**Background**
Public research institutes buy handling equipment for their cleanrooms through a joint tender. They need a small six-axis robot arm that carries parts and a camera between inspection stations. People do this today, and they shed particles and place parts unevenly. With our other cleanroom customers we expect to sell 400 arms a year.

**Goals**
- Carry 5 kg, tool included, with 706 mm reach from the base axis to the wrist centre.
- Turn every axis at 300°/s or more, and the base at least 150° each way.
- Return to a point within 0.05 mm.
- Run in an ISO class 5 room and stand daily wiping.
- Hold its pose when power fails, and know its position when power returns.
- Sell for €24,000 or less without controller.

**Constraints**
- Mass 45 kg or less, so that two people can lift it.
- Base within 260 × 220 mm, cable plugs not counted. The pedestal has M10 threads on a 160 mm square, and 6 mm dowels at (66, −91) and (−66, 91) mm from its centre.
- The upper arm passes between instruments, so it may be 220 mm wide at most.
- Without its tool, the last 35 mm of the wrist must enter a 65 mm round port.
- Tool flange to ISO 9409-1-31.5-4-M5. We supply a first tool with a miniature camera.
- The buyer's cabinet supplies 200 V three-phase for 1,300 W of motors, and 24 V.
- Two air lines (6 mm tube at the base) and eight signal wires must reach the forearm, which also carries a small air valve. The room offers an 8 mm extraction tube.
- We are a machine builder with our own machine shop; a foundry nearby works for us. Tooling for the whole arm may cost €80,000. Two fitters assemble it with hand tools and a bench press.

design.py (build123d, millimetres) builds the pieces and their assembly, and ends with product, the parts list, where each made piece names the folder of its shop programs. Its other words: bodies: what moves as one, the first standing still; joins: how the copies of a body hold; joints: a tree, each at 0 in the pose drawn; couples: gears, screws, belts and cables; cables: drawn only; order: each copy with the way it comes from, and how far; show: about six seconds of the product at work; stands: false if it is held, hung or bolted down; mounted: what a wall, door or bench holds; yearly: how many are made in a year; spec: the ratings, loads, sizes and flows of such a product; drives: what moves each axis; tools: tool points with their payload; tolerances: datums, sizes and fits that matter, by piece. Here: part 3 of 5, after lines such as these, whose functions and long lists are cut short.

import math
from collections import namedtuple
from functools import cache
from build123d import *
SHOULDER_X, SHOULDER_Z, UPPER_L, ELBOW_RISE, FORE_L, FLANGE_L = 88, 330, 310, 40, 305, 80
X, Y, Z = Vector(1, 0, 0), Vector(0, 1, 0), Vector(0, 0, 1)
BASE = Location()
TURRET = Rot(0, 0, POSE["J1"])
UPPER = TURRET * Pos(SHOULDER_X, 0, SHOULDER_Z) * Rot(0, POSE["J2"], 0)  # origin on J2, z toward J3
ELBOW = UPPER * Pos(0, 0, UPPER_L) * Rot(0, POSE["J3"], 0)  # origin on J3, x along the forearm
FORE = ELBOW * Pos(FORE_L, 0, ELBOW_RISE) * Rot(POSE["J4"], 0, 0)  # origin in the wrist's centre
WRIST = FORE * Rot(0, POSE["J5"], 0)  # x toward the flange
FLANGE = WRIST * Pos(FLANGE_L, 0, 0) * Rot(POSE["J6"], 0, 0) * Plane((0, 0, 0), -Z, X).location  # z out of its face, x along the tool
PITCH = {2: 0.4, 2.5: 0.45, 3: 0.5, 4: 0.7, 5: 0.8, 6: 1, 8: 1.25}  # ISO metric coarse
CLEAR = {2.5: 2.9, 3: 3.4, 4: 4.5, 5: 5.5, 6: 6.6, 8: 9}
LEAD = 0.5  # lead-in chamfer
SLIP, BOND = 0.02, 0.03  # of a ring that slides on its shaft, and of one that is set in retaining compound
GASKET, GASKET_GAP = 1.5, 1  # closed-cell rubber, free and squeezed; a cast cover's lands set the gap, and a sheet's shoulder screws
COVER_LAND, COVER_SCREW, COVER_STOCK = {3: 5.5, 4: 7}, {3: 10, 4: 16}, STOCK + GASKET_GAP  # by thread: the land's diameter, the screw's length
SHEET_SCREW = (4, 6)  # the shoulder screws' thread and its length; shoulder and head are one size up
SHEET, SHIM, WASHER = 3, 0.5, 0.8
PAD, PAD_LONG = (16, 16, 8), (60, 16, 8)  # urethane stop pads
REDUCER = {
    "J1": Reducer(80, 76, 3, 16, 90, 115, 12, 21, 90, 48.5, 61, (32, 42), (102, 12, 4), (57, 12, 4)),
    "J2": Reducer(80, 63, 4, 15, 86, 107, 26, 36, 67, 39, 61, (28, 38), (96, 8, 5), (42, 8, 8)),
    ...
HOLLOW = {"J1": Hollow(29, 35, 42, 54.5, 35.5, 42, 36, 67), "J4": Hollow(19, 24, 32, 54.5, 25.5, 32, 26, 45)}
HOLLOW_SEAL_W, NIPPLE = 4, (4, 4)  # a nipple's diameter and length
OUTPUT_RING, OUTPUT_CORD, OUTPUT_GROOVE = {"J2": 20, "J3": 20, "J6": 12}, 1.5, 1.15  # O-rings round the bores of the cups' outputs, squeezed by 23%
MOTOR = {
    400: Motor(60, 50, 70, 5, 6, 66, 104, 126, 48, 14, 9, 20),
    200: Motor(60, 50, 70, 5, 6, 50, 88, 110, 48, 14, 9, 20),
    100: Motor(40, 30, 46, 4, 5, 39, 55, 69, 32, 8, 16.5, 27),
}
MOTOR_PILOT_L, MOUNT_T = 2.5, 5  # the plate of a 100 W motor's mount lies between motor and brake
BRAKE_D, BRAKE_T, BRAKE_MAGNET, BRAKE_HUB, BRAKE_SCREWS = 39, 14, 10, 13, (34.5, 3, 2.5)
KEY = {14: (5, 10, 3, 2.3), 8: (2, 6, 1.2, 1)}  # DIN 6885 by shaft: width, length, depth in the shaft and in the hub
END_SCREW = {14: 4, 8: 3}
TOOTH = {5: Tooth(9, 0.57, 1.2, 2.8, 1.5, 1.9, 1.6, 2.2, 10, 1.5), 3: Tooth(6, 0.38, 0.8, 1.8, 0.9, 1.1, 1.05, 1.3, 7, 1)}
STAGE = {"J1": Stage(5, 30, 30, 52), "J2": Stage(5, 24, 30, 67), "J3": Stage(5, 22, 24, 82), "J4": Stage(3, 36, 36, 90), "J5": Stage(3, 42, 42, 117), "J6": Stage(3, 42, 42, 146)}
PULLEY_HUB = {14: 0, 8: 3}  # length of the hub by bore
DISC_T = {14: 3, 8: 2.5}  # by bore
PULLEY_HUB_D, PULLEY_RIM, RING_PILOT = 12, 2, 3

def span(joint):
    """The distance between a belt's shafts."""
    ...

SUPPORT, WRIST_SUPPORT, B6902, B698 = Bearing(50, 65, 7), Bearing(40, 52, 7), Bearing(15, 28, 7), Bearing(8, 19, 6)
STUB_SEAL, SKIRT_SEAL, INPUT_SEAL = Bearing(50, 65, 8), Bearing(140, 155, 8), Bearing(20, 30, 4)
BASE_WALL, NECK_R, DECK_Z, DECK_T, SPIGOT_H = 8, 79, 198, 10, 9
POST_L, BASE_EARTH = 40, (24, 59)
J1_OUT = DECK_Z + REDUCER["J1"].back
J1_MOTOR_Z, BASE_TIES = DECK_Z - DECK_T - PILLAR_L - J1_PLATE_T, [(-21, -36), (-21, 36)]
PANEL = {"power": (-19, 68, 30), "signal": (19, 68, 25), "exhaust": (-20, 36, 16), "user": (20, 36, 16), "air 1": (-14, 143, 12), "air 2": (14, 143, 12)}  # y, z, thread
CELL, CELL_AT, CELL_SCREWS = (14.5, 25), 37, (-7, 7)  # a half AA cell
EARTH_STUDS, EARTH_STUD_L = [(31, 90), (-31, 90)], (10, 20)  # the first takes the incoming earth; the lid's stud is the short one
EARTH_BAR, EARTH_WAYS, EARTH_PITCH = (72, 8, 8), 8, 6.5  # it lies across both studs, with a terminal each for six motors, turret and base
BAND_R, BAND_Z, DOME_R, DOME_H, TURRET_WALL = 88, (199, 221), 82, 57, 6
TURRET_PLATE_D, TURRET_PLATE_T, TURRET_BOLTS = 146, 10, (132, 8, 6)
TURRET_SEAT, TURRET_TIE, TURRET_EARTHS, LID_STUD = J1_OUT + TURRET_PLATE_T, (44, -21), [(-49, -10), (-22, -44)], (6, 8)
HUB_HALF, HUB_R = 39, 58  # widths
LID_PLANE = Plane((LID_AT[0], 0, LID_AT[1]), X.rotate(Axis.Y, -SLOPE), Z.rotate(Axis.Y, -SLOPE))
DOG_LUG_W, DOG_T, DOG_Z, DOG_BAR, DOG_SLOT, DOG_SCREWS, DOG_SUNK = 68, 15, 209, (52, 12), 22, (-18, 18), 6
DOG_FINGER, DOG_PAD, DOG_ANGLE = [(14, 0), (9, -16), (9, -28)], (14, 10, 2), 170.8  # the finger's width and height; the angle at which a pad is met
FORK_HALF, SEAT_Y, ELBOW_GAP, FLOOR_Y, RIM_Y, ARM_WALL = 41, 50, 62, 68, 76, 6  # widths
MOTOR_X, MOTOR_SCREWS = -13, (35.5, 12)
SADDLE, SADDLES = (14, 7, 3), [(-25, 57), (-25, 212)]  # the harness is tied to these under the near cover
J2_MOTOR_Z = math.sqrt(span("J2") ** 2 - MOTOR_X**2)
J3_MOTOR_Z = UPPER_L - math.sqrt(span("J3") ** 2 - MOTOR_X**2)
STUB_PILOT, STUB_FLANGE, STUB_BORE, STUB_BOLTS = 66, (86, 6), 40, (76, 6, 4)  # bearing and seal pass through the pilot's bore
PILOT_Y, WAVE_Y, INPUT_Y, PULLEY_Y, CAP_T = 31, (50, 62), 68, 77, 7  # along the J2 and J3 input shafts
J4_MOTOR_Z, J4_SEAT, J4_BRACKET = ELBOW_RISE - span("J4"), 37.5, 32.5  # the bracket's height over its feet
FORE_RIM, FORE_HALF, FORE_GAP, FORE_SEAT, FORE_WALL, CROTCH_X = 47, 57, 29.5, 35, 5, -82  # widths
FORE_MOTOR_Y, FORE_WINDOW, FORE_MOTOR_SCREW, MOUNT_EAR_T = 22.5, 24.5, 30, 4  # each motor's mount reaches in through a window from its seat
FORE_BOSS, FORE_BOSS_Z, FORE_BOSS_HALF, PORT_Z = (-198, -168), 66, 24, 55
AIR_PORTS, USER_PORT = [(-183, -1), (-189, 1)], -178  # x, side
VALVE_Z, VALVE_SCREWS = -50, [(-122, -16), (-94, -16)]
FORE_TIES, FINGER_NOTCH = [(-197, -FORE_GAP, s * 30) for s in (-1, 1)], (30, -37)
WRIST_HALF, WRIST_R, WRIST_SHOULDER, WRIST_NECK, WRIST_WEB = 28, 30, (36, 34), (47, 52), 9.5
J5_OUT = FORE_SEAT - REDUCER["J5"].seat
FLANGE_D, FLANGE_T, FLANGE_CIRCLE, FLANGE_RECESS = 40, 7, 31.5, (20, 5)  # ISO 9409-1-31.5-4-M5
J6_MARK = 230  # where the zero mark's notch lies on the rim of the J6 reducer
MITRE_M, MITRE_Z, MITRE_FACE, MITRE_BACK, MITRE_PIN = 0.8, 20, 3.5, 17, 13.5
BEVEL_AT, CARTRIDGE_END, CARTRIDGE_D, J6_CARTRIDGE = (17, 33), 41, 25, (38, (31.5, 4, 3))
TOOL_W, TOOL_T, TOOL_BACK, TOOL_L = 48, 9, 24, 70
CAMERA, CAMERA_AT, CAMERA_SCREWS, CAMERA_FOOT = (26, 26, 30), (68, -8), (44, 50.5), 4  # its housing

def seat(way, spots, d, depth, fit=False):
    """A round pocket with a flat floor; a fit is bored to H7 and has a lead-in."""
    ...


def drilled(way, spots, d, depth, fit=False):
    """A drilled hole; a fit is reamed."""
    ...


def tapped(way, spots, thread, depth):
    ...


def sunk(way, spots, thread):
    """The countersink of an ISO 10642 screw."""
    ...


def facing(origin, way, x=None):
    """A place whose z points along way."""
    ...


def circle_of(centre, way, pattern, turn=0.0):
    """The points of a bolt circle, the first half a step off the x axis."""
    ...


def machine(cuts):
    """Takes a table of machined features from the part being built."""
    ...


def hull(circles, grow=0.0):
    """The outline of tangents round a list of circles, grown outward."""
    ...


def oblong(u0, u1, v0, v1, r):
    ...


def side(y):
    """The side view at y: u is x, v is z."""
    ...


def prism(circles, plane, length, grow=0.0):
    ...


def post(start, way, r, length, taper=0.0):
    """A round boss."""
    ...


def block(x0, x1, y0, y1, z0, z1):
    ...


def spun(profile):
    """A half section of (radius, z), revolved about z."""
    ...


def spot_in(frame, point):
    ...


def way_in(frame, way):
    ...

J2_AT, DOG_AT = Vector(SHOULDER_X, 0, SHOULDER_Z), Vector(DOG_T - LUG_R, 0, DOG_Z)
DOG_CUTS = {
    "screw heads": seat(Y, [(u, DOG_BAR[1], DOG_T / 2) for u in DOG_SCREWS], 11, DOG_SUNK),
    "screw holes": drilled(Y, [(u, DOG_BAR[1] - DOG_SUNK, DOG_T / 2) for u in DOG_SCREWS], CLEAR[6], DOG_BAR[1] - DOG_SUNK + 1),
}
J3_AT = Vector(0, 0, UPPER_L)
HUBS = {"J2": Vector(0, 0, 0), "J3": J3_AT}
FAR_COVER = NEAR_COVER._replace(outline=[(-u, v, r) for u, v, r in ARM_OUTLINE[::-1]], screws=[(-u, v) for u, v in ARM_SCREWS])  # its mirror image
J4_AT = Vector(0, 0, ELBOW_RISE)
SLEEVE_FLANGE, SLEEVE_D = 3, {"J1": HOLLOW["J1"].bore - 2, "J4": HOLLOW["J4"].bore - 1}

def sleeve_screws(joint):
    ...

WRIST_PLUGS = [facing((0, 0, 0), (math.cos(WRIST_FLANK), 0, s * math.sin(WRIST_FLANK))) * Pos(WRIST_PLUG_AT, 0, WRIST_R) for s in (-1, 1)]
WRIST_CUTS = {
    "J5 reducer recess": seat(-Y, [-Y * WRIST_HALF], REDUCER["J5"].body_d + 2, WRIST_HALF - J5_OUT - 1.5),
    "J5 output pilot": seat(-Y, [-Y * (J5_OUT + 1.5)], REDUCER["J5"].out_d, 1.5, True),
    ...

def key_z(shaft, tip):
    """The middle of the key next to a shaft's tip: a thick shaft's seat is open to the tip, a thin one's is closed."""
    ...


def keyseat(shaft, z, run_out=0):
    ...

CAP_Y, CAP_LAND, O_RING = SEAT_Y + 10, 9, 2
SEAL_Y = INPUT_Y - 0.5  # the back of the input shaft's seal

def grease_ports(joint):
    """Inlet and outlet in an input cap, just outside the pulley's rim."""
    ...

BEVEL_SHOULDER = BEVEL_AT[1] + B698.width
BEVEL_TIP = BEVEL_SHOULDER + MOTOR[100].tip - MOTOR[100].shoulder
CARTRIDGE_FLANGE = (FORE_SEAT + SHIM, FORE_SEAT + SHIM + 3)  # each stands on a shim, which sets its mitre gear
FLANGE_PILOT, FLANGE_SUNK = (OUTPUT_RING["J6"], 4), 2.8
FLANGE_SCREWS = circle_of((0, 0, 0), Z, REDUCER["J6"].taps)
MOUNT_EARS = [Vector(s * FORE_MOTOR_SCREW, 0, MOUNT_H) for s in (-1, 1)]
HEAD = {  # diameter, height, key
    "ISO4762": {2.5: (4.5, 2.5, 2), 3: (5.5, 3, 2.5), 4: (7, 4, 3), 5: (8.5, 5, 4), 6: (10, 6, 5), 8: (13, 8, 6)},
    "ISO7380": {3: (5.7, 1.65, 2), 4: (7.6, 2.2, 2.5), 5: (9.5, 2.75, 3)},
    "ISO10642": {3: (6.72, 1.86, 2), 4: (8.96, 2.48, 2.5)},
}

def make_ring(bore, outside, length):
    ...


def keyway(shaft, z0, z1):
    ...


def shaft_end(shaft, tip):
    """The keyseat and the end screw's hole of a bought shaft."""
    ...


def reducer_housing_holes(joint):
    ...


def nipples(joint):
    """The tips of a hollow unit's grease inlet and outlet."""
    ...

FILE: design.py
def make_circular_spline(joint):
    """With the unit's housing and the outer ring of its crossed roller bearing. The output face lies on z = 0."""
    g = REDUCER[joint]
    mesh, room = g.cup_d / 2 + 0.15, g.cup_d / 2 + 1.5
    inside = [(g.out_d / 2 + 0.1, g.proud), (g.out_d / 2 + 0.1, g.ring + 0.2), (room, g.ring + 0.2), (room, g.teeth[0]), (mesh, g.teeth[0])]
    if joint in HUBS:  # open toward the input cap
        inside += [(mesh, g.length)]
    else:
        hole = (HOLLOW[joint].shaft if joint in HOLLOW else PULLEY_HUB_D + 1) / 2 + 0.2
        back = g.teeth[1] + 0.5
        journal = [(PULLEY_HUB_D / 2 + 0.05, back), (PULLEY_HUB_D / 2 + 0.05, back + 3.8), (hole, back + 3.8)] if joint == "J5" else [(hole, back)]
        inside += [(mesh, back), *journal, (hole, g.length)]
    pilot, step = (g.rear_d - SLIP) / 2, [(g.flange_d / 2, g.seat)] * (joint != "J6")  # J6's housing tapers to the wrist's neck
    outside = [(pilot - LEAD, g.length), (pilot, g.length - LEAD), (pilot, g.back), (g.flange_d / 2, g.back), *step, (g.body_d / 2, g.seat), (g.body_d / 2, g.proud + LEAD), (g.body_d / 2 - LEAD, g.proud)]
    with BuildPart() as housing:
        add(spun([(r, -z) for r, z in inside + outside]))
        if joint in HOLLOW:
            add(post(-Z * g.length, Z, HOLLOW[joint].seal_d / 2, HOLLOW_SEAL_W), mode=Mode.SUBTRACT)
            for tip in nipples(joint):
                turn = Vector(tip.X, tip.Y, 3 - g.teeth[0])
                add(post(tip, Z, NIPPLE[0] / 2, NIPPLE[1]))
                add([post(tip, Z, 1.2, turn.Z - tip.Z + 1.5), post(turn, Z * turn.Z - turn, 1, HOLLOW[joint].nipple_r)], mode=Mode.SUBTRACT)
        if joint == "J6":
            add(Rot(0, 0, J6_MARK) * block(g.body_d / 2 - 1, g.body_d, -4, 4, 0, -6), mode=Mode.SUBTRACT)
        machine(reducer_housing_holes(joint))
    return housing.part


def reducer_output_holes(joint):
    g = REDUCER[joint]
    return {"taps": tapped(Z, circle_of((0, 0, 0), Z, g.taps), g.taps[2], g.ring - 2 * PITCH[g.taps[2]] - 0.3)}


def make_flexspline(joint):
    """The thin cup, with the output flange."""
    g = REDUCER[joint]
    r, cup = g.out_d / 2, g.cup_d / 2
    if joint in HUBS:
        deep = PILOT_Y + B698.width + 0.5 - SEAT_Y + g.seat  # the pilot bearing floats
        centre = [(8, g.ring), (8, deep), (B698.outside / 2, deep), (B698.outside / 2, 0)]
    elif joint in HOLLOW:
        centre = [(HOLLOW[joint].shaft / 2 + 0.2, z) for z in (g.ring, HOLLOW_SEAL_W + 1)] + [(HOLLOW[joint].seal_d / 2, z) for z in (HOLLOW_SEAL_W + 1, 0)]
    elif joint == "J6":  # the O-ring lies round the flange's pilot
        centre = [(FLANGE_PILOT[0] / 2, z) for z in (g.ring, OUTPUT_GROOVE)] + [(FLANGE_PILOT[0] / 2 + 2, z) for z in (OUTPUT_GROOVE, 0)]
    else:
        centre = [(0, g.ring), (0, 0)]
    wall = [(r - 0.3, 0), (r, 0.3), (r, g.ring)] + [(cup, g.ring)] * (cup < r) + [(cup, g.teeth[1]), (cup - 0.5, g.teeth[1]), (cup - 0.5, g.ring)]
    with BuildPart() as output:
        add(spun([(x, -z) for x, z in wall + centre]))
        machine(reducer_output_holes(joint))
    return output.part


J5_TIP = BEVEL_TIP - J5_OUT


def wave_generator_holes(joint):
    if joint in HOLLOW:
        return {"pulley screws": tapped(Z, circle_of(Z * HOLLOW[joint].end_at, Z, (HOLLOW[joint].circle, 6)), 3, 4.5)}
    return shaft_end(8, J5_TIP) if joint == "J5" else {}


def make_wave_generator(joint):
    """The cam with its thin ball bearing; z runs from the output face toward the input."""
    g = REDUCER[joint]
    a, b = g.teeth
    with BuildPart() as cam:
        add(Pos(0, 0, a) * make_ring(0, g.cup_d - 1.2, b - a))
        if joint in HOLLOW:
            h = HOLLOW[joint]
            add(spun([(0, 0.5), (h.shaft / 2, 0.5), (h.shaft / 2, g.length + 0.4), ((h.end_d - SLIP) / 2, g.length + 0.4), ((h.end_d - SLIP) / 2, h.end_at), (0, h.end_at)]))
            add(make_ring(0, h.bore, h.end_at), mode=Mode.SUBTRACT)
        elif joint == "J5":
            add(post(Z * a, Z, PULLEY_HUB_D / 2, BEVEL_SHOULDER - J5_OUT - a))
            add(post(Z * a, Z, 4, J5_TIP - a))
        elif joint == "J6":  # captive between the bearing and the washer on the shaft's end
            face = FLANGE_L - FLANGE_T
            add(post(Z * a, Z, PULLEY_HUB_D / 2, face - BEVEL_SHOULDER - a))
            add([make_ring(0, 8, 50), keyway(8, 0, 50), make_ring(0, 11, face - BEVEL_TIP + 0.1)], mode=Mode.SUBTRACT)
        else:
            add(post(Z * (g.seat + WAVE_Y[0] - SEAT_Y), Z, 13, WAVE_Y[1] - WAVE_Y[0]))
            add([make_ring(0, 14, 50), keyway(14, 0, 50)], mode=Mode.SUBTRACT)
        machine(wave_generator_holes(joint))
    return cam.part


def motor_case(m):
    """The square section, with its corners open for the screws."""
    with BuildSketch() as section:
        Rectangle(m.square, m.square)
        with PolarLocations(m.circle / 2, 4, start_angle=45):
            SlotCenterPoint((10, 0), (0, 0), HEAD["ISO4762"][m.screw][0] + 0.8, mode=Mode.SUBTRACT)
    return section.sketch


def rotor_r(m):
    return 0.27 * m.square


def make_motor_stator(watts):
    """Its flange's face lies on z = 0."""
    m = MOTOR[watts]
    with BuildPart() as stator:
        with BuildSketch() as flange:
            Rectangle(m.square, m.square)
            chamfer(flange.vertices(), 2)
            with PolarLocations(m.circle / 2, 4, start_angle=45):
                Circle(CLEAR[m.screw] / 2, mode=Mode.SUBTRACT)
        extrude(amount=-m.flange)
        extrude(Pos(0, 0, -m.flange) * motor_case(m), amount=m.flange - m.stator)
        if watts == 100:
            add(make_motor_rear(watts))
        add(make_ring(0, m.pilot, MOTOR_PILOT_L))
        add(post(-Z * (m.stator - 3), Z, rotor_r(m) + 0.5, m.stator - m.flange - 6), mode=Mode.SUBTRACT)
        add(post(-Z * m.length, Z, m.shaft / 2 + 1.6, m.length + 5), mode=Mode.SUBTRACT)
    return stator.part


BRAKE_KEY_Z = (MOUNT_T + MOTOR[100].shoulder) / 2


def make_motor_rotor(watts):
    m = MOTOR[watts]
    r, journal, front, back = m.shaft / 2, m.shaft / 2 + 1.5, -m.flange - 5, 5 - m.stator
    step = MOUNT_T if watts == 100 else m.shoulder  # the end screw clamps the brake's hub between this step and the pulley
    with BuildPart() as rotor:
        add(spun([(0, -m.rear), (journal, -m.rear), (journal, back), (rotor_r(m), back), (rotor_r(m), front), (journal, front), (journal, step), (r, step), (r, m.tip), (0, m.tip)]))
        machine(shaft_end(m.shaft, m.tip) | ({"brake key": keyseat(m.shaft, BRAKE_KEY_Z)} if watts == 100 else {}))
    return rotor.part


def motor_sockets(watts):
    """Where the power and brake cable and the encoder cable leave, toward +x."""
    m = MOTOR[watts]
    return [Vector(m.square / 2 - 1, s * m.square / 8, -(m.stator + m.rear) / 2) for s in (-1, 1)]


def make_motor_rear(watts):
    """A large motor's brake or a small one's end shield, with the two keyed plugs."""
    m = MOTOR[watts]
    flat = m.square / 2 - 7
    with BuildPart() as rear:
        extrude(Pos(0, 0, -m.stator) * motor_case(m), amount=m.stator - m.rear)
        split(bisect_by=Plane.YZ.offset(flat), keep=Keep.BOTTOM)
        for p in motor_sockets(watts):
            add(block(flat, p.X, p.Y - m.square / 10, p.Y + m.square / 10, p.Z - 7, p.Z + 7))
        add(post(-Z * m.length, Z, m.shaft / 2 + 1.6, m.length), mode=Mode.SUBTRACT)
    return rear.part


BRAKE_DISC = (28, 9.5, 1.5)  # diameter, height over the mount, thickness


def make_brake_magnet():
    """With springs, armature and end plate; its back lies on z = 0."""
    d, z, t = BRAKE_DISC
    with BuildPart() as magnet:
        add(make_ring(BRAKE_HUB + 1, BRAKE_D, BRAKE_T))
        add(post(Z * (z - 0.1), Z, d / 2 + 0.5, t + 0.2), mode=Mode.SUBTRACT)
        for p in circle_of((0, 0, 0), Z, BRAKE_SCREWS):
            add([post(p, Z, CLEAR[BRAKE_SCREWS[2]] / 2, BRAKE_T), post(p + Z * BRAKE_MAGNET, Z, 2.5, BRAKE_T)], mode=Mode.SUBTRACT)
    return magnet.part


def make_brake_hub():
    """With the friction disc."""
    (d, z, t), m = BRAKE_DISC, MOTOR[100]
    with BuildPart() as hub:
        add([make_ring(m.shaft, BRAKE_HUB, m.shoulder - MOUNT_T), Pos(0, 0, z) * make_ring(m.shaft, d, t)])
        add(keyway(m.shaft, 0, BRAKE_T), mode=Mode.SUBTRACT)
    return hub.part


def make_motor_encoder(watts):
    m = MOTOR[watts]
    r = m.encoder_d / 2
    return spun([(0, -m.rear - 0.5), (9, -m.rear - 0.5), (9, -m.rear), (r, -m.rear), (r, 2 - m.length), (r - 2, -m.length), (0, -m.length)])


def belt_path(joint):
    """Pitch radii, the slant of the runs and their length."""
    s = STAGE[joint]
    r1, r2 = (n * s.pitch / (2 * math.pi) for n in (s.motor_teeth, s.input_teeth))
    slant = math.asin((r1 - r2) / span(joint))
    return r1, r2, slant, span(joint) * math.cos(slant)


def belt_point(joint, s, h):
    """The point s along the loop, clockwise from the top of the motor's pulley, and h outside the pitch line."""
    (r1, r2, a, run), c = belt_path(joint), span(joint)
    wrap = r2 * (math.pi - 2 * a)
    if 0 <= s < run:
        return (r1 + h) * math.sin(a) + s * math.cos(a), (r1 + h) * math.cos(a) - s * math.sin(a)
    if run <= s < run + wrap:
        t = math.pi / 2 - a - (s - run) / r2
        return c + (r2 + h) * math.cos(t), (r2 + h) * math.sin(t)
    if run + wrap <= s < 2 * run + wrap:
        s -= run + wrap
        return c + (r2 + h) * math.sin(a) - s * math.cos(a), -(r2 + h) * math.cos(a) - s * math.sin(a)
    t = math.pi / 2 - a - s / r1 if s < 0 else a - math.pi / 2 - (s - 2 * run - wrap) / r1
    return (r1 + h) * math.cos(t), (r1 + h) * math.sin(t)


def make_belt(joint):
    s, (r1, r2, _, _) = STAGE[joint], belt_path(joint)
    t = TOOTH[s.pitch]
    root, tip = 0.04 - t.land, -t.land - t.height
    tooth = [(-t.root_w / 2, root), (-t.tip_w / 2, tip), (t.tip_w / 2, tip), (t.root_w / 2, root)]
    with BuildPart() as belt:
        with BuildSketch():
            add(Face(hull([(0, 0, r1), (span(joint), 0, r2)], t.back)))
            Polygon(*[belt_point(joint, k * s.pitch + u, h) for k in range(s.belt_teeth) for u, h in tooth][::-1], align=None, mode=Mode.SUBTRACT)
        extrude(amount=t.width / 2, both=True)
    return belt.part


def make_mitre_gear():
    """The apex of its pitch cone lies at the origin; a gap looks along +x."""
    r, k = MITRE_M * MITRE_Z / 2, math.sqrt(0.5)
    cone, pressure = r / k, math.radians(20)
    inner = 1 - MITRE_FACE / cone
    heel = lambda h, f=1.0: ((r + h * k) * f, (r - h * k) * f)  # a point on the back cone, h above the pitch circle
    involute = lambda a: math.tan(a) - a

    def half_gap(h):
        angle = math.acos(min(cone * math.cos(pressure) / (cone + h), 1))
        return (cone + h) * ((math.pi * MITRE_M / 4 + 0.04) / cone - involute(pressure) + involute(angle))

    flank = [(h * MITRE_M, half_gap(h * MITRE_M)) for h in (-1.25, -0.7, 0, 0.6, 1.3)]
    gap = [(h, -w) for h, w in flank] + flank[::-1]
    tooth_gap = Solid.make_loft([Wire.make_polygon([(heel(h, f)[0], w * f, heel(h, f)[1]) for h, w in gap]) for f in (inner - 0.1, 1.1)], ruled=True)
    toe, back = heel(-1.6 * MITRE_M, inner), heel(-1.6 * MITRE_M)
    with BuildPart() as gear:
        add(spun([(3, toe[1]), toe, heel(MITRE_M, inner), heel(MITRE_M), back, (5.5, back[1]), (5.5, MITRE_BACK), (3, MITRE_BACK)]))
        add([tooth_gap.rotate(Axis.Z, n * 360 / MITRE_Z) for n in range(MITRE_Z)], mode=Mode.SUBTRACT)
        add(post((-8, 0, MITRE_PIN), X, 1, 16), mode=Mode.SUBTRACT)
    return gear.part


def hexagon(across, z0, z1):
    return Solid.extrude(Face(Wire.make_polygon([X.rotate(Axis.Z, 60 * k) * (across / math.sqrt(3)) + Z * z0 for k in range(6)])), Z * (z1 - z0))


def make_post():
    """A male-female hexagon standoff."""
    with BuildPart() as standoff:
        add([hexagon(7, 0, POST_L), post((0, 0, 0), -Z, 2, 8)])
        add(post(Z * POST_L, -Z, 2, 10), mode=Mode.SUBTRACT)
    return standoff.part


SOCKET_OUT, SOCKET_IN, PLUG_END = 16, 8, 40


def make_socket(d):
    """A round panel connector; z = 0 lies on the panel."""
    return spun([(0, -SOCKET_IN), (d / 2, -SOCKET_IN), (d / 2, 0), (d / 2 + 3.5, 0), (d / 2 + 3.5, 3), (d / 2, 3), (d / 2, SOCKET_OUT), (0, SOCKET_OUT)])


def make_plug(d):
    r = d / 2
    return spun([(r, 5), (r + 4, 5), (r + 4, 21), (r + 1, 22), (r + 1, 32), (0.7 * r, PLUG_END), (0, PLUG_END), (0, SOCKET_OUT + 0.5), (r, SOCKET_OUT + 0.5)])


def make_bulkhead(d, tube, inner_tube):
    """A push-in union through the panel."""
    with BuildPart() as union:
        add([hexagon(d + 2, 0, 5), post(-Z * SOCKET_IN, Z, d / 2, SOCKET_IN + 13)])
        add([post(Z * 3, Z, tube / 2, 20), post(Z * 3, -Z, inner_tube / 2, 20)], mode=Mode.SUBTRACT)
    return union.part


def make_panel_nut(d):
    with BuildPart() as nut:
        add(hexagon(d + 3, 0, 4))
        add(make_ring(0, d, 4), mode=Mode.SUBTRACT)
    return nut.part


def make_port(thread):
    """An air fitting or a small socket that is screwed into a wall."""
    with BuildPart() as port:
        add([hexagon(thread + 2.5, 0, 3), post(-Z * 5, Z, thread / 2, 5), post(Z * 3, Z, thread / 2 + 1, 6)])
        if thread == 5:
            add(post(-Z * 5, -Z, 1.5, 5))  # barb
        add(post(Z * 9, -Z, 1 if thread == 5 else 3, 21 if thread == 5 else 5), mode=Mode.SUBTRACT)
    return port.part


def make_grease_port():
    """A wall fitting with a barb inside and a screw cap outside."""
    with BuildPart() as port:
        add([hexagon(7.5, 0, 3), post(-Z * 5, Z, 2.5, 5), post(Z * 3, Z, 3.2, 5), post(-Z * 5, -Z, 1.5, 5)])
        add(post(Z * 6, -Z, 1, 17), mode=Mode.SUBTRACT)
    return port.part


def make_screw_plug(thread):
    with BuildPart() as plug:
        add(spun([(0, -5), (thread / 2, -5), (thread / 2, 0), (0.85 * thread, 0), (0.85 * thread, 1.5), (0.6 * thread, 2.5), (0, 2.5)]))
        add(block(-thread, thread, -0.5, 0.5, 1.2, 3), mode=Mode.SUBTRACT)
    return plug.part


def make_pin(d, length):
    c = d / 10
    return spun([(0, 0), (d / 2 - c, 0), (d / 2, c), (d / 2, length - c), (d / 2 - c, length), (0, length)])


SPRING_PIN_D, SPRING_PIN_L, SPRING_PIN_WALL, SPRING_PIN_CHAMFER, SPRING_PIN_SLOT = 2, 10, 0.4, 0.45, 0.24  # ISO 8752, as fitted


def make_spring_pin():
    with BuildPart() as pin:
        with Locations((0, 0, -SPRING_PIN_L / 2)):
            Cylinder(SPRING_PIN_D / 2, SPRING_PIN_L)
            chamfer(pin.edges().filter_by(GeomType.CIRCLE), SPRING_PIN_CHAMFER, 0.5 * SPRING_PIN_WALL)
            Cylinder(SPRING_PIN_D / 2 - SPRING_PIN_WALL, SPRING_PIN_L, mode=Mode.SUBTRACT)
        with Locations((0, -SPRING_PIN_D / 2, -SPRING_PIN_L / 2)):
            Box(SPRING_PIN_SLOT, SPRING_PIN_D, SPRING_PIN_L, mode=Mode.SUBTRACT)
    return pin.part


NUT_H = 3.2


def make_nut():
    with BuildPart() as nut:
        add(hexagon(7, 0, NUT_H))
        add(make_ring(0, 4, 4), mode=Mode.SUBTRACT)
    return nut.part


TAG_T, TAG_END, EARTH_WASHER = 0.8, (16, 0, 2.2), (4.3, 8, 0.5)


def make_ring_terminal():
    with BuildPart() as tag:
        add([make_ring(0, 8, TAG_T), block(0, 8, -1.8, 1.8, 0, TAG_T), post((7, 0, 2.2), X, 2.2, 9)])
        add(make_ring(0, 4.3, 1), mode=Mode.SUBTRACT)
    return tag.part


BAR_WAYS = [(k - (EARTH_WAYS - 1) / 2) * EARTH_PITCH for k in range(EARTH_WAYS)]


def make_earth_bar():
    """With its terminals' screws."""
    length, width, height = EARTH_BAR
    with BuildPart() as bar:
        add(block(-length / 2, length / 2, -width / 2, width / 2, 0, height))
        add([post((x, 0, height), Z, 2.5, 2.5) for x in BAR_WAYS])
        add([post((x, -width, height / 2), Y, 1.6, 2 * width) for x in BAR_WAYS], mode=Mode.SUBTRACT)
        machine({"stud holes": drilled(Z, [(u, 0, height) for u, _ in EARTH_STUDS], CLEAR[4], height)})
    return bar.part


CELL_LIFT, HOLDER_FLOOR = 5.2, 3


def make_cell_holder():
    d, length = CELL
    with BuildPart() as holder:
        add(block(-length / 2 - 2, length / 2 + 2, -d / 2 - 1, d / 2 + 1, 0, CELL_LIFT + 0.65 * d))
        add(post((-length / 2, 0, CELL_LIFT + d / 2), X, d / 2, length), mode=Mode.SUBTRACT)
        spots = [(x, 0, HOLDER_FLOOR) for x in CELL_SCREWS]
        machine({"holes": drilled(Z, spots, CLEAR[3], 4), "countersinks": sunk(Z, spots, 3), "heads": seat(Z, [(x, 0, 20) for x in CELL_SCREWS], 7, 20 - HOLDER_FLOOR)})
    return holder.part


VALVE_H = 15  # the valve and its fittings


def make_valve():
    """In the forearm's frame, under its pad."""
    (x0, y), (x1, _) = VALVE_SCREWS
    with BuildPart() as valve:
        add(block(x0 - 8, x1 + 6, y - 9, y + 9, VALVE_Z, VALVE_Z - VALVE_H))
        add(prism(oblong(x1 + 5, x1 + 30, VALVE_Z - VALVE_H + 1, VALVE_Z - 1, 3), side(y + 7), 14))  # coil
        add(post((x0 - 3, y - 9, VALVE_Z - 8), X, 5, 26))  # silencer
        add([post((x0 - 8, y, VALVE_Z - 10), -X, 4, 9), post((x0 - 17, y, VALVE_Z - 10), -X, 2, 9)])  # fitting
        add(block(x0 + 6, x1 - 6, y - 6, y + 6, VALVE_Z - VALVE_H, VALVE_Z - VALVE_H - 7))  # plug
        machine({"holes": drilled(-Z, [(x, y, VALVE_Z - VALVE_H) for x, y in VALVE_SCREWS], CLEAR[3], VALVE_H)})
    return valve.part


def make_camera():
    """In the flange's frame, beside the tool plate."""
    (w, deep, h), (x, z) = CAMERA, CAMERA_AT
    with BuildPart() as camera:
        add(block(x - w / 2, x + w / 2, TOOL_W / 2, TOOL_W / 2 + deep, z - h / 2, z + h / 2 + 1))
        add(post((x - 2, TOOL_W / 2 + deep / 2, z), Z, 12, h / 2 + 7))
        add(block(CAMERA_SCREWS[0] - 4, x, TOOL_W / 2, TOOL_W / 2 + CAMERA_FOOT, 0.5, TOOL_T - 0.5))
        machine({"holes": drilled(-Y, [(x, TOOL_W / 2, TOOL_T / 2) for x in CAMERA_SCREWS], CLEAR[3], CAMERA_FOOT)})
    return camera.part


def make_saddle():
    """Its screw stands on the origin; the tie passes through the eye beside it."""
    length, width, base = SADDLE
    with BuildPart() as saddle:
        add([block(-4, length - 4, -width / 2, width / 2, 0, base), block(4, length - 4, -width / 2, width / 2, 0, 2 * base)])
        add([make_ring(0, CLEAR[3], base), block(3, length, -2, 2, base, base + 1.6)], mode=Mode.SUBTRACT)
    return saddle.part


def make_strip(length, width, height):
    with BuildPart() as strip:
        with BuildSketch():
            RectangleRounded(length, width, 1)
        extrude(amount=height)
    return strip.part


# ================================================================ the list of pieces
PIECES, PLACES, JOINS = {}, {}, []
BODIES = {name: [] for name in ("base", "turret", "upper arm", "elbow", "forearm", "wrist", "flange")}
WHITE, CAST, BAR, MILD = "#e6e8ea paint", "aluminium A356", "aluminium 6061-T6", "mild steel S235"  # the foundry treats the links to T6
WATTS = {"J1": 400, "J2": 400, "J3": 200, "J4": 100, "J5": 100, "J6": 100}
SCREW_NAME = {"ISO4762": "Cap screw", "ISO7380": "Button screw", "ISO10642": "Countersunk screw"}
CAP, BUTTON, SUNK = SCREW_NAME


def xyz(v):
    return [round(c, 4) for c in Vector(v)]


def thread(d, start, end, male=False, pitch=None):
    return {"male": male, "d": d, "pitch": pitch or PITCH[d], "from": xyz(start), "to": xyz(end)}


def threads(cuts):
    return [thread(c.d, p, p - c.way * c.depth) for c in cuts.values() if c.kind == "tap" for p in c.spots]


def made(material, finish, *names, **more):
    for name in names:
        PIECES[name] = {"folder": name.lower().replace(" ", "_"), "material": material, "finish": finish, **more}


def bought(name, listed, material, finish, grams, **more):
    PIECES[name] = {"bought": listed, "material": material, "finish": finish, "grams": grams, **{k: v for k, v in more.items() if v}}


def pulley_name(pitch, teeth):
    return f"Pulley {pitch}M {teeth}"


PULLEYS = [(5, 22, 14), (5, 24, 14), (5, 30, 14), (3, 36, 8), (3, 42, 8)]
made(CAST, WHITE, "Base", "Turret", "Upper arm", "Near arm cover", "Far arm cover", "Elbow housing", "Elbow cap", "Forearm", "Forearm cover")
made(BAR, "#d4d6d8 paint", "Forearm collar", "Wrist housing")
made(BAR, "aluminium", "J2 input cap", "J3 input cap", "J1 ring pulley", "J4 ring pulley", "Motor pillar", "J4 motor bracket", "Wrist motor mount", "Tool plate", "Tool end plate", *[pulley_name(*p[:2]) for p in PULLEYS])
made("aluminium 5052-H32", "aluminium", "J1 motor plate", *[pulley_name(*p[:2]) + " disc" for p in PULLEYS])
made("steel C45", "zinc steel", "Turret plate")
made("stainless steel 304", "stainless steel", "Pivot shim", "Wrist shim")
made("steel C45", "blackened steel", "Stub", "Input shaft", "Wave spacer", "Bevel shaft", "Pivot cartridge", "Wrist cartridge")
made(MILD, "zinc steel", "Arm motor plate", "Bottom plate")
made(MILD, WHITE, "Connector plate", "Turret lid")
made("stainless steel 303", "stainless steel", "Tool flange")
made("acetal (POM)", "white plastic", "J1 sleeve", "J4 sleeve")
made("foam", "black rubber", "Arm cover gasket", "Forearm cover gasket", "Cap gasket", "Lid gasket", "Connector plate gasket")
made("FR4", "green plastic", "Battery board")
made(BAR, "#988b6a aluminium", "Tool cap")
made(BAR, "black paint", "Tool ring")
made("structural steel S355", WHITE, "J1 stop dog")
made("acetal (POM)", "white plastic", "J4 cable guard")

for joint, listed, masses in (  # housing, output and input in grams
    ("J1", "high-torque size 25 with tapped flange and hollow input on two FKM lip seals, 80 to 1, 82 N m, drag 0.17 N m", (1428, 420, 200)),
    ("J2", "high-torque cup unit 25, 80 to 1, 82 N m, permitted mean 113 N m", (960, 400, 140)),
    ("J3", "high-torque cup unit 20, 80 to 1, 44 N m", (640, 250, 90)),
    ("J4", "size 17 with hollow input on two FKM lip seals, 80 to 1, 22 N m, drag 0.1 N m", (620, 230, 130)),
    ("J5", "high-torque unit 14 with input shaft, made to order, 80 to 1, 10 N m, permitted mean 14 N m", (200, 70, 45)),
    ("J6", "high-torque unit 14, made to order, 50 to 1, 7 N m, permitted mean 9 N m", (230, 90, 35)),
):
    holes = (reducer_housing_holes(joint), reducer_output_holes(joint), wave_generator_holes(joint))
    for part, grams, cuts in zip(("circular spline", "flexspline", "wave generator"), masses, holes):
        bought(f"{joint} {part}", "strain wave reducer, " + listed, "alloy steel", "#b9bbbd steel" if joint == "J6" else "grey steel", grams, threads=threads(cuts))
    if joint in HOLLOW:
        bought(f"{joint} lip seal", "strain wave reducer, " + listed, "rubber FKM", "brown rubber", 3)
    s = STAGE[joint]
    listed = f"timing belt round-tooth {s.pitch} mm, {TOOTH[s.pitch].width} wide, endless, {s.pitch * s.belt_teeth} long, {s.belt_teeth} teeth"
    bought(f"{joint} belt", listed, "rubber", "black rubber", round(s.pitch**2 * s.belt_teeth / 150))
for watts, torque, masses in ((400, 1.27, (950, 330, 500, 120)), (200, 0.64, (650, 230, 500, 120)), (100, 0.32, (260, 90, 0, 60))):
    listed = f"AC servo motor 200 V {watts} W, {torque} N m, 6000 rpm, with " + f"24 V brake {torque} N m and " * (watts > 100) + "17-bit absolute encoder"
    for part, grams, finish in zip(("stator", "rotor", "brake", "encoder"), masses, ("black paint", "bright steel", "black paint", "dark red plastic")):
        cuts = shaft_end(MOTOR[watts].shaft, MOTOR[watts].tip) if part == "rotor" else {}
        if grams:
            bought(f"Motor {watts} W {part}", listed, "PBT-GF30" if part == "encoder" else "steel", finish, grams, threads=threads(cuts))
for part, grams in (("magnet", 90), ("hub", 10)):
    bought(f"Brake {part}", f"thin spring-applied brake {BRAKE_D} x {BRAKE_T}, bore 8, 0.32 N m, 24 V 5 W", "steel", "zinc steel", grams)
for ring, grams in (("inner", (21, 15)), ("outer", (30, 19))):
    bought(f"Support bearing {ring} ring", "thin section bearing 50 x 65 x 7, radial, clearance C3, 6.1 kN", "bearing steel", "ground steel", grams[0])
    bought(f"Wrist bearing {ring} ring", "thin section bearing 40 x 52 x 7, radial, clearance C3, 3.4 kN", "bearing steel", "ground steel", grams[1])
    for size in ("698", "6902"):
        PIECES[f"Bearing {size} {ring} ring"] = {"bought": "BEARING " + size}
for name, b, grams in (("Stub seal", STUB_SEAL, 18), ("Skirt seal", SKIRT_SEAL, 55), ("Input seal", INPUT_SEAL, 3)):  # their lips are packed with cleanroom grease
    bought(name, f"rotary shaft seal {b.bore} x {b.outside} x {b.width}, type A, nbr", "rubber NBR", "black rubber", grams)
bought("Wear sleeve", f"thin-wall shaft wear sleeve {SKIRT_SEAL.bore} x {SPIGOT_H}, hardened stainless, plunge-ground to Ra 0.4", "stainless steel 420", "ground steel", 12)
for joint in HUBS:
    PIECES[f"{joint} O-ring"] = {"bought": f"ORING {REDUCER[joint].rear_d}x{O_RING}"}
for name, joint in (("Output O-ring", "J2"), ("Flange O-ring", "J6")):
    PIECES[name] = {"bought": f"ORING {OUTPUT_RING[joint]}x{OUTPUT_CORD}"}
for shaft, (width, length, _, _) in KEY.items():
    bought(f"Key {width}", f"parallel key DIN6885 A {width} x {width} x {length}, steel C45", "steel C45", "bright steel", round(width**2 * length / 140, 1))
for name, listed in (("Tool pin", "ISO2338 5x12"), ("Washer", "ISO7089 M4"), ("Board standoff", "STANDOFF M3x8"), ("Earth nut", "ISO4032 M4")):
    PIECES[name] = {"bought": listed}
for name, length in zip(("Lid stud", "Earth stud"), EARTH_STUD_L):
    PIECES[name] = {"bought": f"STUD M4x{length}"}
bought("Earth bar", "earth bar {} x {} x {}, eight screw terminals for 0.25 to 4 mm2".format(*EARTH_BAR), "brass", "brass", 36)
bought("Cross pin", "slotted spring pin ISO 8752 2 x 10, heavy duty, 2.82 kN", "spring steel", "oiled spring steel", 0.15)
bought("Shim ring", "shim ring DIN 988 15 x 21 x 2", "steel", "bright steel", 2.7)
bought("End washer", "large or penny washer ISO7093 M3, 9 x 0.8, zinc steel", "steel", "zinc steel", 0.35)
bought("Tie saddle", "screw-on cable tie saddle 14 x 7, M3", "PA6", "white plastic", 0.4)
bought("Earth terminal", "bare earth tag for M4, 1.5 mm2", "copper", "tin", 0.8)
bought("Earth washer", "serrated lock washer DIN 6798 A 4.3", "spring steel", "zinc steel", 0.1)
bought("Mitre gear", f"mitre gear module {MITRE_M}, {MITRE_Z} teeth, bore 6, hardened", "steel C45", "blackened steel", 8)
bought("Tie post", "male-female hexagon standoff M4 x 40 + 8, 7 across flats, steel", "steel", "zinc steel", 13, threads=[thread(4, (0, 0, -1), (0, 0, -8), True), thread(4, Z * POST_L, Z * (POST_L - 10))])
bought("J1 stop buffer", "urethane bumper pad {} x {} x {}, 90 Shore A".format(*DOG_PAD), "TPU", "#e9e7dc plastic", 0.3)
for name, size in (("J2 stop buffer", PAD_LONG), ("J3 stop pad", PAD)):
    bought(name, "urethane bumper pad {} x {} x {}, 90 Shore A".format(*size), "TPU", "dark grey plastic", round(math.prod(size) / 830, 1))
bought("Cell", "lithium cell ER14250, 3.6 V, 1.2 Ah", "steel", "violet plastic", 10)
bought("Cell holder", "cell holder 1/2 AA with leads", "PA6", "black plastic", 3)
SOCKETS = {"power": "32 pins, 250 V, ten of 10 A and the rest 3 A", "signal": "26 pins, 50 V", "user": "8 pins, 30 V 1.5 A"}
for name, (_, _, d) in PANEL.items():
    outside = [thread(d, (0, 0, -SOCKET_IN), (0, 0, 0), True, 1)]
    if name in SOCKETS:
        coupling = ((0, 0, 5), (0, 0, SOCKET_OUT))
        bought(f"{name.title()} socket", f"keyed circular panel connector M{d}, {SOCKETS[name]}", "aluminium", "black paint", 2 * d, threads=outside + [thread(d, *coupling, True, 1)])
        bought(f"{name.title()} plug", f"keyed circular cable plug M{d}, {SOCKETS[name]}", "aluminium", "black paint", 2.5 * d, threads=[thread(d, *coupling, False, 1)])
    else:
        bought("Exhaust union" if name == "exhaust" else "Air union", f"push-in bulkhead union M{d}, for tube {d // 2}" + " outside and tube 4 inside" * (name != "exhaust"), "brass", "brass", 1.5 * d, threads=outside)
    bought(f"Panel nut M{d}", f"thin panel nut M{d} x 1", "brass", "nickel", d / 4, threads=[thread(d, (0, 0, 0), (0, 0, 4), False, 1)])
bought("Air port", "wall fitting M5, push-in for tube 4 outside, barb for tube 4 x 2.5 inside", "brass", "brass", 3, threads=[thread(5, (0, 0, 0), (0, 0, -5), True)])
bought("User port", "keyed circular panel connector M8, 8 pins, 30 V 1.5 A", "brass", "nickel", 6, threads=[thread(8, (0, 0, 0), (0, 0, -5), True)])
bought("Grease port", "wall fitting M5 with screw cap, barb for tube 4 x 2.5 inside", "brass", "brass", 4, threads=[thread(5, (0, 0, 0), (0, 0, -5), True)])
bought("Grease plug", "slotted screw plug M5, brass", "brass", "brass", 2, threads=[thread(5, (0, 0, 0), (0, 0, -5), True)])
bought("Valve", "solenoid valve 5/2, 24 V 0.6 W, M5", "aluminium", "grey paint", 45)
bought("Camera", "miniature camera 12 V 1 W", "aluminium", "black paint", 45)
bought("Cable holder", "self-adhesive cable holder strip 106 x 11", "PVC", "#e9e7dc plastic", 2)
bought("Tie mount", "self-adhesive tube clip 9 x 9 x 17", "PA6", "#e9e7dc plastic", 1)


# ================================================================ where each piece sits, in the order of assembly
def put(name, body, *places):
    """Adds copies of a piece to a body, and gives their names."""
    known = PLACES.setdefault(name, [])
    names = [f"{name}-{len(known) + k + 1}" for k in range(len(places))]
    known += places
    BODIES.setdefault(body, []).extend(names)
    return names


def place_of(copy):
    name, number = copy.rsplit("-", 1)
    return PLACES[name][int(number) - 1]


def first(names):
    return {"put": names}


def come(names, way=Z, travel=150):
    """A step of the order; way holds in the first copy's own frame."""
    return {"put": names, "from": xyz(way_in(place_of(names[0]), way)), "travel": travel}


def group(name, steps, way, travel=250):
    """What is built on the bench, and then brought in."""
    return [{"group": name, "steps": steps}, {"put": ["@" + name], "from": xyz(way), "travel": travel}]


def join(kind, names, *others):
    JOINS.extend([name, other, kind] for name in names for other in others)
    return names


def screws(standard, size, length, body, frame, spots, way=Z, lift=0.0, locked=True):
    """Their heads look along way, and bear lift above the spots. Cap screws are class 12.9 and countersunk ones 10.9, in zinc flake."""
    name = f"{SCREW_NAME[standard]} M{size}x{length}" + ", thread lock" * locked
    PIECES[name] = {"bought": f"{standard} M{size}x{length}", "finish": "stainless steel" if standard == BUTTON else "zinc steel"}
    return come(put(name, body, *[frame * facing(Vector(p) + way * lift, way) for p in spots]))


def cover_screws(size, floor, body, frame, spots):
    return screws(BUTTON, size, COVER_SCREW[size], body, frame, spots, Z, floor)


def sheet_screws(body, frame, spots):
    """Their shoulders seat on the casting, and so set the gasket's squeeze. Each sheet is earthed by a stud and a wire of its own."""
    (size, length), shoulder = SHEET_SCREW, SHEET + GASKET_GAP
    listed = f"socket button shoulder screw M{size} x {length}, shoulder {size + 1} x {shoulder}, stainless, with locking patch"
    bought("Shoulder screw", listed, "stainless steel 304", "stainless steel", 0.6 * size, threads=[thread(size, -Z * shoulder, -Z * (shoulder + length), True)])
    return come(put("Shoulder screw", body, *[frame * Pos(u, v, SHEET) for u, v in spots]))


def washered(length, body, frame, spots, way):
    """M4 screws in tension slots."""
    return [come(put("Washer", body, *[frame * facing(p, way) for p in spots])), screws(CAP, 4, length, body, frame, spots, way, WASHER)]


def earth_tag(body, place, tag="Earth terminal"):
    """A tag and its serrated washer on a bare face."""
    return [come(put(tag, body, place)), come(put("Earth washer", body, place * Pos(0, 0, TAG_T)))]


def stud_tag(body, place, tag="Earth terminal"):
    return earth_tag(body, place, tag) + [come(put("Earth nut", body, place * Pos(0, 0, TAG_T + EARTH_WASHER[2])))]


def earth_screw(body, place):
    return earth_tag(body, place) + [screws(BUTTON, 4, 12, body, place, [Z * (TAG_T + EARTH_WASHER[2])], locked=False)]


def tie_post(body, frame, at, *path):
    """It is screwed into a side wall from within; path holds in the link's frame."""
    return {"put": put("Tie post", body, frame * facing(at, Y)), "path": [xyz(spot_in(frame, move) - frame.position) for move in (Y * 9, *path)]}


def ring_of(z, pattern):
    return circle_of(Z * z, Z, pattern)


def bearing(name, inner_body, outer_body, place):
    return put(name + " inner ring", inner_body, place) + put(name + " outer ring", outer_body, place)


def seated(rings, shaft=None, housing=None, held="press"):
    """The rings that are fast on a shaft or in a housing; the others slide. All bearings are sealed on both sides."""
    JOINS.extend([ring, other, held] for ring, other in zip(rings, (shaft, housing)) if other)
    return rings


FLIP = Rot(180, 0, 0)

MOTOR_AT = {  # the body that carries each motor, its frame, the middle of the motor's flange, its shaft's way, and a point on the input's axis
    "J1": ("base", BASE, Vector(-span("J1"), 0, J1_MOTOR_Z), Z, Vector(0, 0, J1_MOTOR_Z)),
    "J2": ("upper arm", UPPER, Vector(MOTOR_X, FLOOR_Y, J2_MOTOR_Z), Y, Y * FLOOR_Y),
    "J3": ("upper arm", UPPER, Vector(MOTOR_X, FLOOR_Y, J3_MOTOR_Z), Y, J3_AT + Y * FLOOR_Y),
    "J4": ("elbow", ELBOW, Vector(J4_SEAT - J4_BRACKET, 0, J4_MOTOR_Z), X, J4_AT + X * (J4_SEAT - J4_BRACKET)),
    "J5": ("forearm", FORE, Vector(-span("J5"), -FORE_MOTOR_Y, 0), -Y, -Y * FORE_MOTOR_Y),
    "J6": ("forearm", FORE, Vector(-span("J6"), FORE_MOTOR_Y, 0), Y, Y * FORE_MOTOR_Y),
}
SOCKET_WAY = {"J1": X, "J2": X, "J3": X, "J4": Z, "J5": -Z, "J6": -Z}
DRIVE_PARTS = {joint: {} for joint in MOTOR_AT}


def belt_frame(joint):
    """On the motor's flange, with x toward the input."""
    _, frame, at, way, target = MOTOR_AT[joint]
    return frame * facing(at, way, target - at)


def motor_frame(joint):
    _, frame, at, way, _ = MOTOR_AT[joint]
    return frame * facing(at, way, SOCKET_WAY[joint])


def pulley_turns(joint):
    """How far the two pulleys are turned, so that the belt's teeth lie in their grooves."""
    pitch, (_, r2, slant, run) = STAGE[joint].pitch, belt_path(joint)
    turn = 90 - math.degrees(slant)
    return turn, turn - math.degrees((math.ceil(run / pitch) * pitch - run) / r2)


def input_frame(joint):
    """On the input's axis, level with the motor's flange."""
    return belt_frame(joint) * Pos(span(joint), 0, 0) * Rot(0, 0, pulley_turns(joint)[1])


def key_step(shaft, body, place, way=Z):
    key = put(f"Key {KEY[shaft][0]}", body, place)
    return come(key, way) if shaft == 14 else {"put": key, "path": [xyz(way_in(place, X) * 1.5), xyz(way_in(place, Z) * 150)]}


def shaft_frame(joint, side):
    """On the motor's shaft or on the input's, level with the motor's flange."""
    return belt_frame(joint) * Rot(0, 0, pulley_turns(joint)[0]) if side == "rotor" else input_frame(joint)


def fit_pulley(joint, side):
    m, s, body, frame = MOTOR[WATTS[joint]], STAGE[joint], f"{joint} {side}", shaft_frame(joint, side)
    wheel = put(pulley_name(s.pitch, s.motor_teeth if side == "rotor" else s.input_teeth), body, frame * Pos(0, 0, m.shoulder))
    DRIVE_PARTS[joint][side + " pulley"] = wheel[0]
    return [key_step(m.shaft, body, frame * Pos(0, 0, key_z(m.shaft, m.tip))), come(wheel)]


def fit_belt(joint, *sides):
    """The endless belt slides on from the open side of its pulleys; their discs and end screws follow."""
    m, t = MOTOR[WATTS[joint]], TOOTH[STAGE[joint].pitch]
    top = m.shoulder + PULLEY_HUB[m.shaft] + t.rim + t.face
    steps = [come(put(joint + " belt", MOTOR_AT[joint][0], belt_frame(joint) * Pos(0, 0, top - t.face / 2)))]
    for side in sides:
        body, frame, wheel = f"{joint} {side}", shaft_frame(joint, side), DRIVE_PARTS[joint][side + " pulley"].rsplit("-", 1)[0]
        steps += [come(put(wheel + " disc", body, frame * Pos(0, 0, top))), screws(SUNK, END_SCREW[m.shaft], 12 if m.shaft == 14 else 8, body, frame, [Z * (top + DISC_T[m.shaft])])]
    return steps


def fit_motor(joint, plate_name, thickness, way):
    """The motor with its plate, brake and pulley, brought in as one. At J1 and J4 it brings its belt along, over the open side of the ring pulley."""
    body, watts, case, rotor = MOTOR_AT[joint][0], WATTS[joint], motor_frame(joint), shaft_frame(joint, "rotor")
    m, spin = MOTOR[watts], joint + " rotor"
    unit = put(f"Motor {watts} W stator", body, case) + put(f"Motor {watts} W rotor", spin, rotor)
    DRIVE_PARTS[joint]["motor"] = unit[:]
    unit += [put(name, body, case)[0] for name in (f"Motor {watts} W brake", f"Motor {watts} W encoder") if name in PIECES]
    length = 2 * math.ceil((m.flange + thickness) / 2)
    steps = [first(put(plate_name, body, case)), come(unit, -Z), screws(CAP, m.screw, length, body, case, ring_of(-m.flange, (m.circle, 4)), -Z)]
    if watts == 100:
        steps += [
            key_step(m.shaft, spin, rotor * Pos(0, 0, BRAKE_KEY_Z)),
            come(put("Brake magnet", body, case * Pos(0, 0, MOUNT_T)) + put("Brake hub", spin, rotor * Pos(0, 0, MOUNT_T))),
            screws(CAP, BRAKE_SCREWS[2], BRAKE_MAGNET + MOUNT_T - 1, body, case, ring_of(MOUNT_T + BRAKE_MAGNET, BRAKE_SCREWS)),
        ]
    steps += fit_pulley(joint, "rotor") + (fit_belt(joint, "rotor") if joint in HOLLOW else [])
    return group(joint + " motor", steps, way_in(case, way))


def reducer(joint, housing_body, housing, output_body, output, wave, wave_body=None):
    return put(joint + " circular spline", housing_body, housing) + put(joint + " flexspline", output_body, output) + put(joint + " wave generator", wave_body or joint + " input", wave)


def hollow_unit(joint, housing_body, housing, output_body, output):
    """A hollow reducer with the pulley on its input."""
    h, pitch, m = HOLLOW[joint], STAGE[joint].pitch, MOTOR[WATTS[joint]]
    top = RING_PILOT + TOOTH[pitch].face
    wheel = input_frame(joint) * Pos(0, 0, m.shoulder + PULLEY_HUB[m.shaft] + TOOTH[pitch].rim + top) * FLIP
    unit = reducer(joint, housing_body, housing, output_body, output, wheel * Pos(0, 0, RING_PILOT - 1 - h.end_at))
    unit += put(joint + " lip seal", housing_body, housing * Pos(0, 0, -REDUCER[joint].length)) + put(joint + " lip seal", output_body, output * Pos(0, 0, -1) * FLIP)
    ring = put(joint + " ring pulley", joint + " input", wheel)
    DRIVE_PARTS[joint]["input pulley"] = ring[0]
    return [first(unit), come(ring), screws(CAP, 3, 14 if joint == "J1" else 12, joint + " input", wheel, ring_of(top, (h.circle, 6)))]


def fit_cover(name, gasket, cover, body, place):
    under = place * Pos(0, 0, -(GASKET + GASKET_GAP) / 2)
    if cover is FAR_COVER:  # the near side's gasket, turned over
        under = under * Pos(0, 0, GASKET) * Rot(0, 180, 0)
    return [
        come(put(gasket, body, under), -Z if cover is FAR_COVER else Z),
        come(put(name, body, place)),
        cover_screws(cover.thread, cover.floor, body, place, cover.screws),
    ]


def on_gasket(name, body, place):
    return come(put(name, body, place * Pos(0, 0, -(GASKET + GASKET_GAP) / 2)))


def hub_bearing(hub_name, body, frame, centre):
    """The support bearing and its seal, in the near side of the turret or the elbow."""
    mouth = frame * facing(centre - Y * HUB_HALF, Y)
    rings = seated(bearing("Support bearing", "upper arm", body, mouth * Pos(0, 0, STUB_SEAL.width)), housing=hub_name)
    return [come(rings, -Z), come(join("press", put("Stub seal", body, mouth), hub_name), -Z)]


def arm_joint(joint, hub_name, body, frame, centre, web, length):
    """The reducer, input shaft and cap in the far prong; then through the near prong the output bolts, the bearing, its seal and the stub."""
    g, at, spin = REDUCER[joint], HUBS[joint], joint + " input"
    face, shaft = SEAT_Y - g.seat, input_frame(joint) * Pos(0, 0, -FLOOR_Y)
    unit = reducer(joint, "upper arm", UPPER * facing(at + Y * face, -Y), body, frame * facing(centre + Y * face, -Y), shaft * Pos(0, 0, face))
    spindle = put("Input shaft", spin, shaft)
    keyed = [first(spindle), key_step(14, spin, shaft * Pos(0, 0, sum(WAVE_Y) / 2), X)]
    pilot = seated(bearing("Bearing 698", spin, body, shaft * Pos(0, 0, PILOT_Y)), shaft=spindle[0])
    gear = [first(unit), *group(joint + " shaft", keyed, way_in(UPPER, Y)), come(put("Wave spacer", spin, shaft), -Z), come(pilot, -Z)]
    gear.append(screws(BUTTON, 5, 10, spin, shaft, [Z * PILOT_Y], -Z))
    lid = UPPER * facing(at + Y * CAP_Y, Y)
    cap = put(joint + " input cap", "upper arm", lid)
    outer = seated(bearing("Bearing 6902", spin, "upper arm", shaft * Pos(0, 0, INPUT_Y)), housing=cap[0], held="glue")
    closing = [first(cap), come(outer, -Z), come(join("press", put("Input seal", "upper arm", lid * Pos(0, 0, SEAL_Y - CAP_Y) * FLIP), *cap))]
    closing.append(come(put("Grease plug", "upper arm", *[lid * Pos(p) for p in grease_ports(joint)])))
    bolts = screws(CAP, g.taps[2], length, body, frame, circle_of(centre + Y * (face - web), Y, g.taps), -Y)
    support = hub_bearing(hub_name, body, frame, centre)
    stub = put("Stub", "upper arm", UPPER * facing(at - Y * SEAT_Y, Y))
    return [
        come(put("Output O-ring", body, frame * facing(centre + Y * (face - OUTPUT_GROOVE / 2), Y))),
        *group(joint + " reducer", gear, way_in(UPPER, Y)),
        come(put(joint + " O-ring", "upper arm", lid * Pos(0, 0, 0.4 * O_RING))),
        *group(joint + " cap", closing, way_in(UPPER, Y)),
        screws(CAP, g.bolts[2], 25, "upper arm", lid, ring_of(CAP_T, g.bolts)),
        come(put("Shim ring", spin, shaft * Pos(0, 0, INPUT_Y + B6902.width))),
        bolts,
        *support,
        come(stub, -Z),
        screws(CAP, 4, 12, "upper arm", place_of(stub[0]), ring_of(-STUB_FLANGE[1], STUB_BOLTS), -Z),
    ]


def bevel_cartridge(name, body, frame, spin, shaft):
    """A mitre gear on its shaft and two bearings, pushed into their housing."""
    housing, spindle = put(name, body, frame), put("Bevel shaft", spin, shaft)
    front, back = (seated(bearing("Bearing 698", spin, body, shaft * Pos(0, 0, z)), housing=housing[0], held="glue") for z in BEVEL_AT)
    seated(front, shaft=spindle[0])
    gear = put("Mitre gear", spin, shaft)
    pin = join("press", put("Cross pin", spin, shaft * facing((SPRING_PIN_L / 2, 0, MITRE_PIN), X, Z)), *spindle)
    inside = [first(spindle), come(back), come(front, -Z), come(gear, -Z), come(pin)]
    return [first(housing), *group(name + " shaft", inside, way_in(frame, -Z))]


def mitre_frame():
    """The second mitre gear, with a tooth in a gap of the first."""
    along = way_in(input_frame("J6").inverse() * WRIST, X)
    return WRIST * facing((0, 0, 0), X, Y) * Rot(0, 0, math.degrees(math.atan2(along.Y, along.X)) + 180 / MITRE_Z)


def fit_sleeve(joint, body, place):
    return [come(put(joint + " sleeve", body, place)), screws(BUTTON, 3, 8, body, place, ring_of(SLEEVE_FLANGE, sleeve_screws(joint)))]


TURRET_TAGS = [TURRET * Pos(*at, TURRET_SEAT) * Rot(0, 0, turn) for at, turn in zip(TURRET_EARTHS, (90, 0))]
LID_FRAME = TURRET * LID_PLANE.location * Pos(0, 0, GASKET_GAP)
LID_TAG = LID_FRAME * Pos(*LID_STUD, 0) * Rot(0, 180, 0)
BASE_TAG = facing((*BASE_EARTH, DECK_Z - DECK_T), -Z, (1, -0.8, 0))


def turret_steps():
    g, top = REDUCER["J1"], TURRET * Pos(0, 0, J1_OUT)
    gear = hollow_unit("J1", "base", Pos(0, 0, J1_OUT), "turret", top)
    plate = put("Turret plate", "turret", top)
    gear += [come(plate), screws(CAP, 4, 20, "turret", top, ring_of(TURRET_PLATE_T, g.taps)), *fit_sleeve("J1", "turret", top * Pos(0, 0, TURRET_PLATE_T))]
    gear += [*[step for at in TURRET_TAGS for step in earth_screw("turret", at)], come(put("Tie post", "turret", top * Pos(*TURRET_TIE, TURRET_PLATE_T)))]
    turret, pocket = put("Turret", "turret", TURRET), TURRET * facing(DOG_AT, -X, -Y)
    dog, (width, tip) = put("J1 stop dog", "turret", pocket), DOG_FINGER[-1]
    pads = join("glue", put("J1 stop buffer", "turret", *[pocket * facing((s * width / 2, tip + 1 + DOG_PAD[1] / 2, DOG_T / 2), X * s, Z) for s in (-1, 1)]), *dog)
    return [
        first(turret),
        *group("J1 reducer", gear, -Z),
        screws(CAP, 6, 20, "turret", top, ring_of(0, TURRET_BOLTS), -Z),
        come(join("press", put("Skirt seal", "turret", TURRET * Pos(0, 0, BAND_Z[0])), *turret), -Z),
        *group("J1 stop", [first(dog), *[come([pad]) for pad in pads]], way_in(pocket, Z)),
        screws(CAP, 6, 16, "turret", pocket, DOG_CUTS["screw holes"].spots, Y),
    ]


def forearm_steps():
    g5, g6 = REDUCER["J5"], REDUCER["J6"]
    forearm, wrist = put("Forearm", "forearm", FORE), put("Wrist housing", "wrist", WRIST)
    rings = seated(bearing("Wrist bearing", "forearm", "wrist", FORE * facing(Y * (WRIST_HALF - WRIST_SUPPORT.width), Y)), housing=wrist[0])
    bench = [first(wrist), come(rings), screws(CAP, 4, 6, "wrist", WRIST, WRIST_CUTS["clip screw"].spots, X), *[come(put("Grease plug", "wrist", WRIST * at)) for at in WRIST_PLUGS]]
    steps = [first(forearm), *[tie_post("forearm", FORE, at, -Z * at[2] / 2, Y * 120) for at in FORE_TIES], *group("wrist", bench, way_in(FORE, X))]
    housing = FORE * facing(-Y * J5_OUT, Y)
    steps += [
        come(reducer("J5", "forearm", housing, "wrist", WRIST * facing(-Y * J5_OUT, Y), input_frame("J5") * Pos(0, 0, J5_OUT - FORE_MOTOR_Y)), -Z),
        screws(BUTTON, 3, 10, "forearm", housing, ring_of(-g5.back, g5.bolts), -Z),
        screws(SUNK, 4, 10, "wrist", WRIST, WRIST_CUTS["J5 countersinks"].spots, Y),
    ]
    pivot, nose, drive = FORE * facing((0, 0, 0), Y), WRIST * facing((0, 0, 0), X), mitre_frame()
    driving = bevel_cartridge("Pivot cartridge", "forearm", pivot, "J6 input", input_frame("J6") * Pos(0, 0, -FORE_MOTOR_Y))
    keyed = bevel_cartridge("Wrist cartridge", "wrist", nose, "J6 drive", drive) + [key_step(8, "J6 drive", drive * Pos(0, 0, key_z(8, BEVEL_TIP)))]
    face = Pos(0, 0, FLANGE_L - FLANGE_T)
    steps += [  # both shims are chosen with both gears in mesh, before the J6 reducer goes on
        come(put("Wrist shim", "wrist", nose * Pos(0, 0, FORE_SEAT))),
        *group("wrist cartridge", keyed, way_in(WRIST, X)),
        screws(BUTTON, 3, 8, "wrist", nose, ring_of(CARTRIDGE_FLANGE[1], J6_CARTRIDGE[1])),
        come(put("Pivot shim", "forearm", pivot * Pos(0, 0, FORE_SEAT))),
        *group("pivot cartridge", driving, way_in(FORE, Y)),
        screws(BUTTON, 3, 8, "forearm", pivot, ring_of(CARTRIDGE_FLANGE[1], g5.bolts)),
        come(reducer("J6", "wrist", nose * face, "flange", FLANGE * Pos(0, 0, -FLANGE_T), drive * face * FLIP, "J6 drive")),
        screws(SUNK, 3, 30, "wrist", nose * face, ring_of(-g6.proud, g6.bolts)),
        come(put("End washer", "J6 drive", drive * Pos(0, 0, BEVEL_TIP))),
        screws(BUTTON, 3, 8, "J6 drive", drive, [Z * (BEVEL_TIP + 0.8)]),
        come(put("Flange O-ring", "flange", FLANGE * Pos(0, 0, -FLANGE_T - OUTPUT_GROOVE / 2))),
        come(put("Tool flange", "flange", FLANGE)),
        screws(CAP, g6.taps[2], 10, "flange", FLANGE, FLANGE_SCREWS, Z, -FLANGE_SUNK),
    ]
    for joint in ("J5", "J6"):
        steps += [
            *fit_motor(joint, "Wrist motor mount", MOUNT_T, Z),
            *washered(10, "forearm", motor_frame(joint), MOUNT_EARS, Z),
            *fit_pulley(joint, "input"),
            *fit_belt(joint, "rotor", "input"),
        ]
    steps += [come(put("Air port", "forearm", FORE * facing((x, s * FORE_BOSS_HALF, PORT_Z), Y * s))) for x, s in AIR_PORTS]
    return steps + [come(put("User port", "forearm", FORE * facing((USER_PORT, FORE_BOSS_HALF, PORT_Z), Y)))]
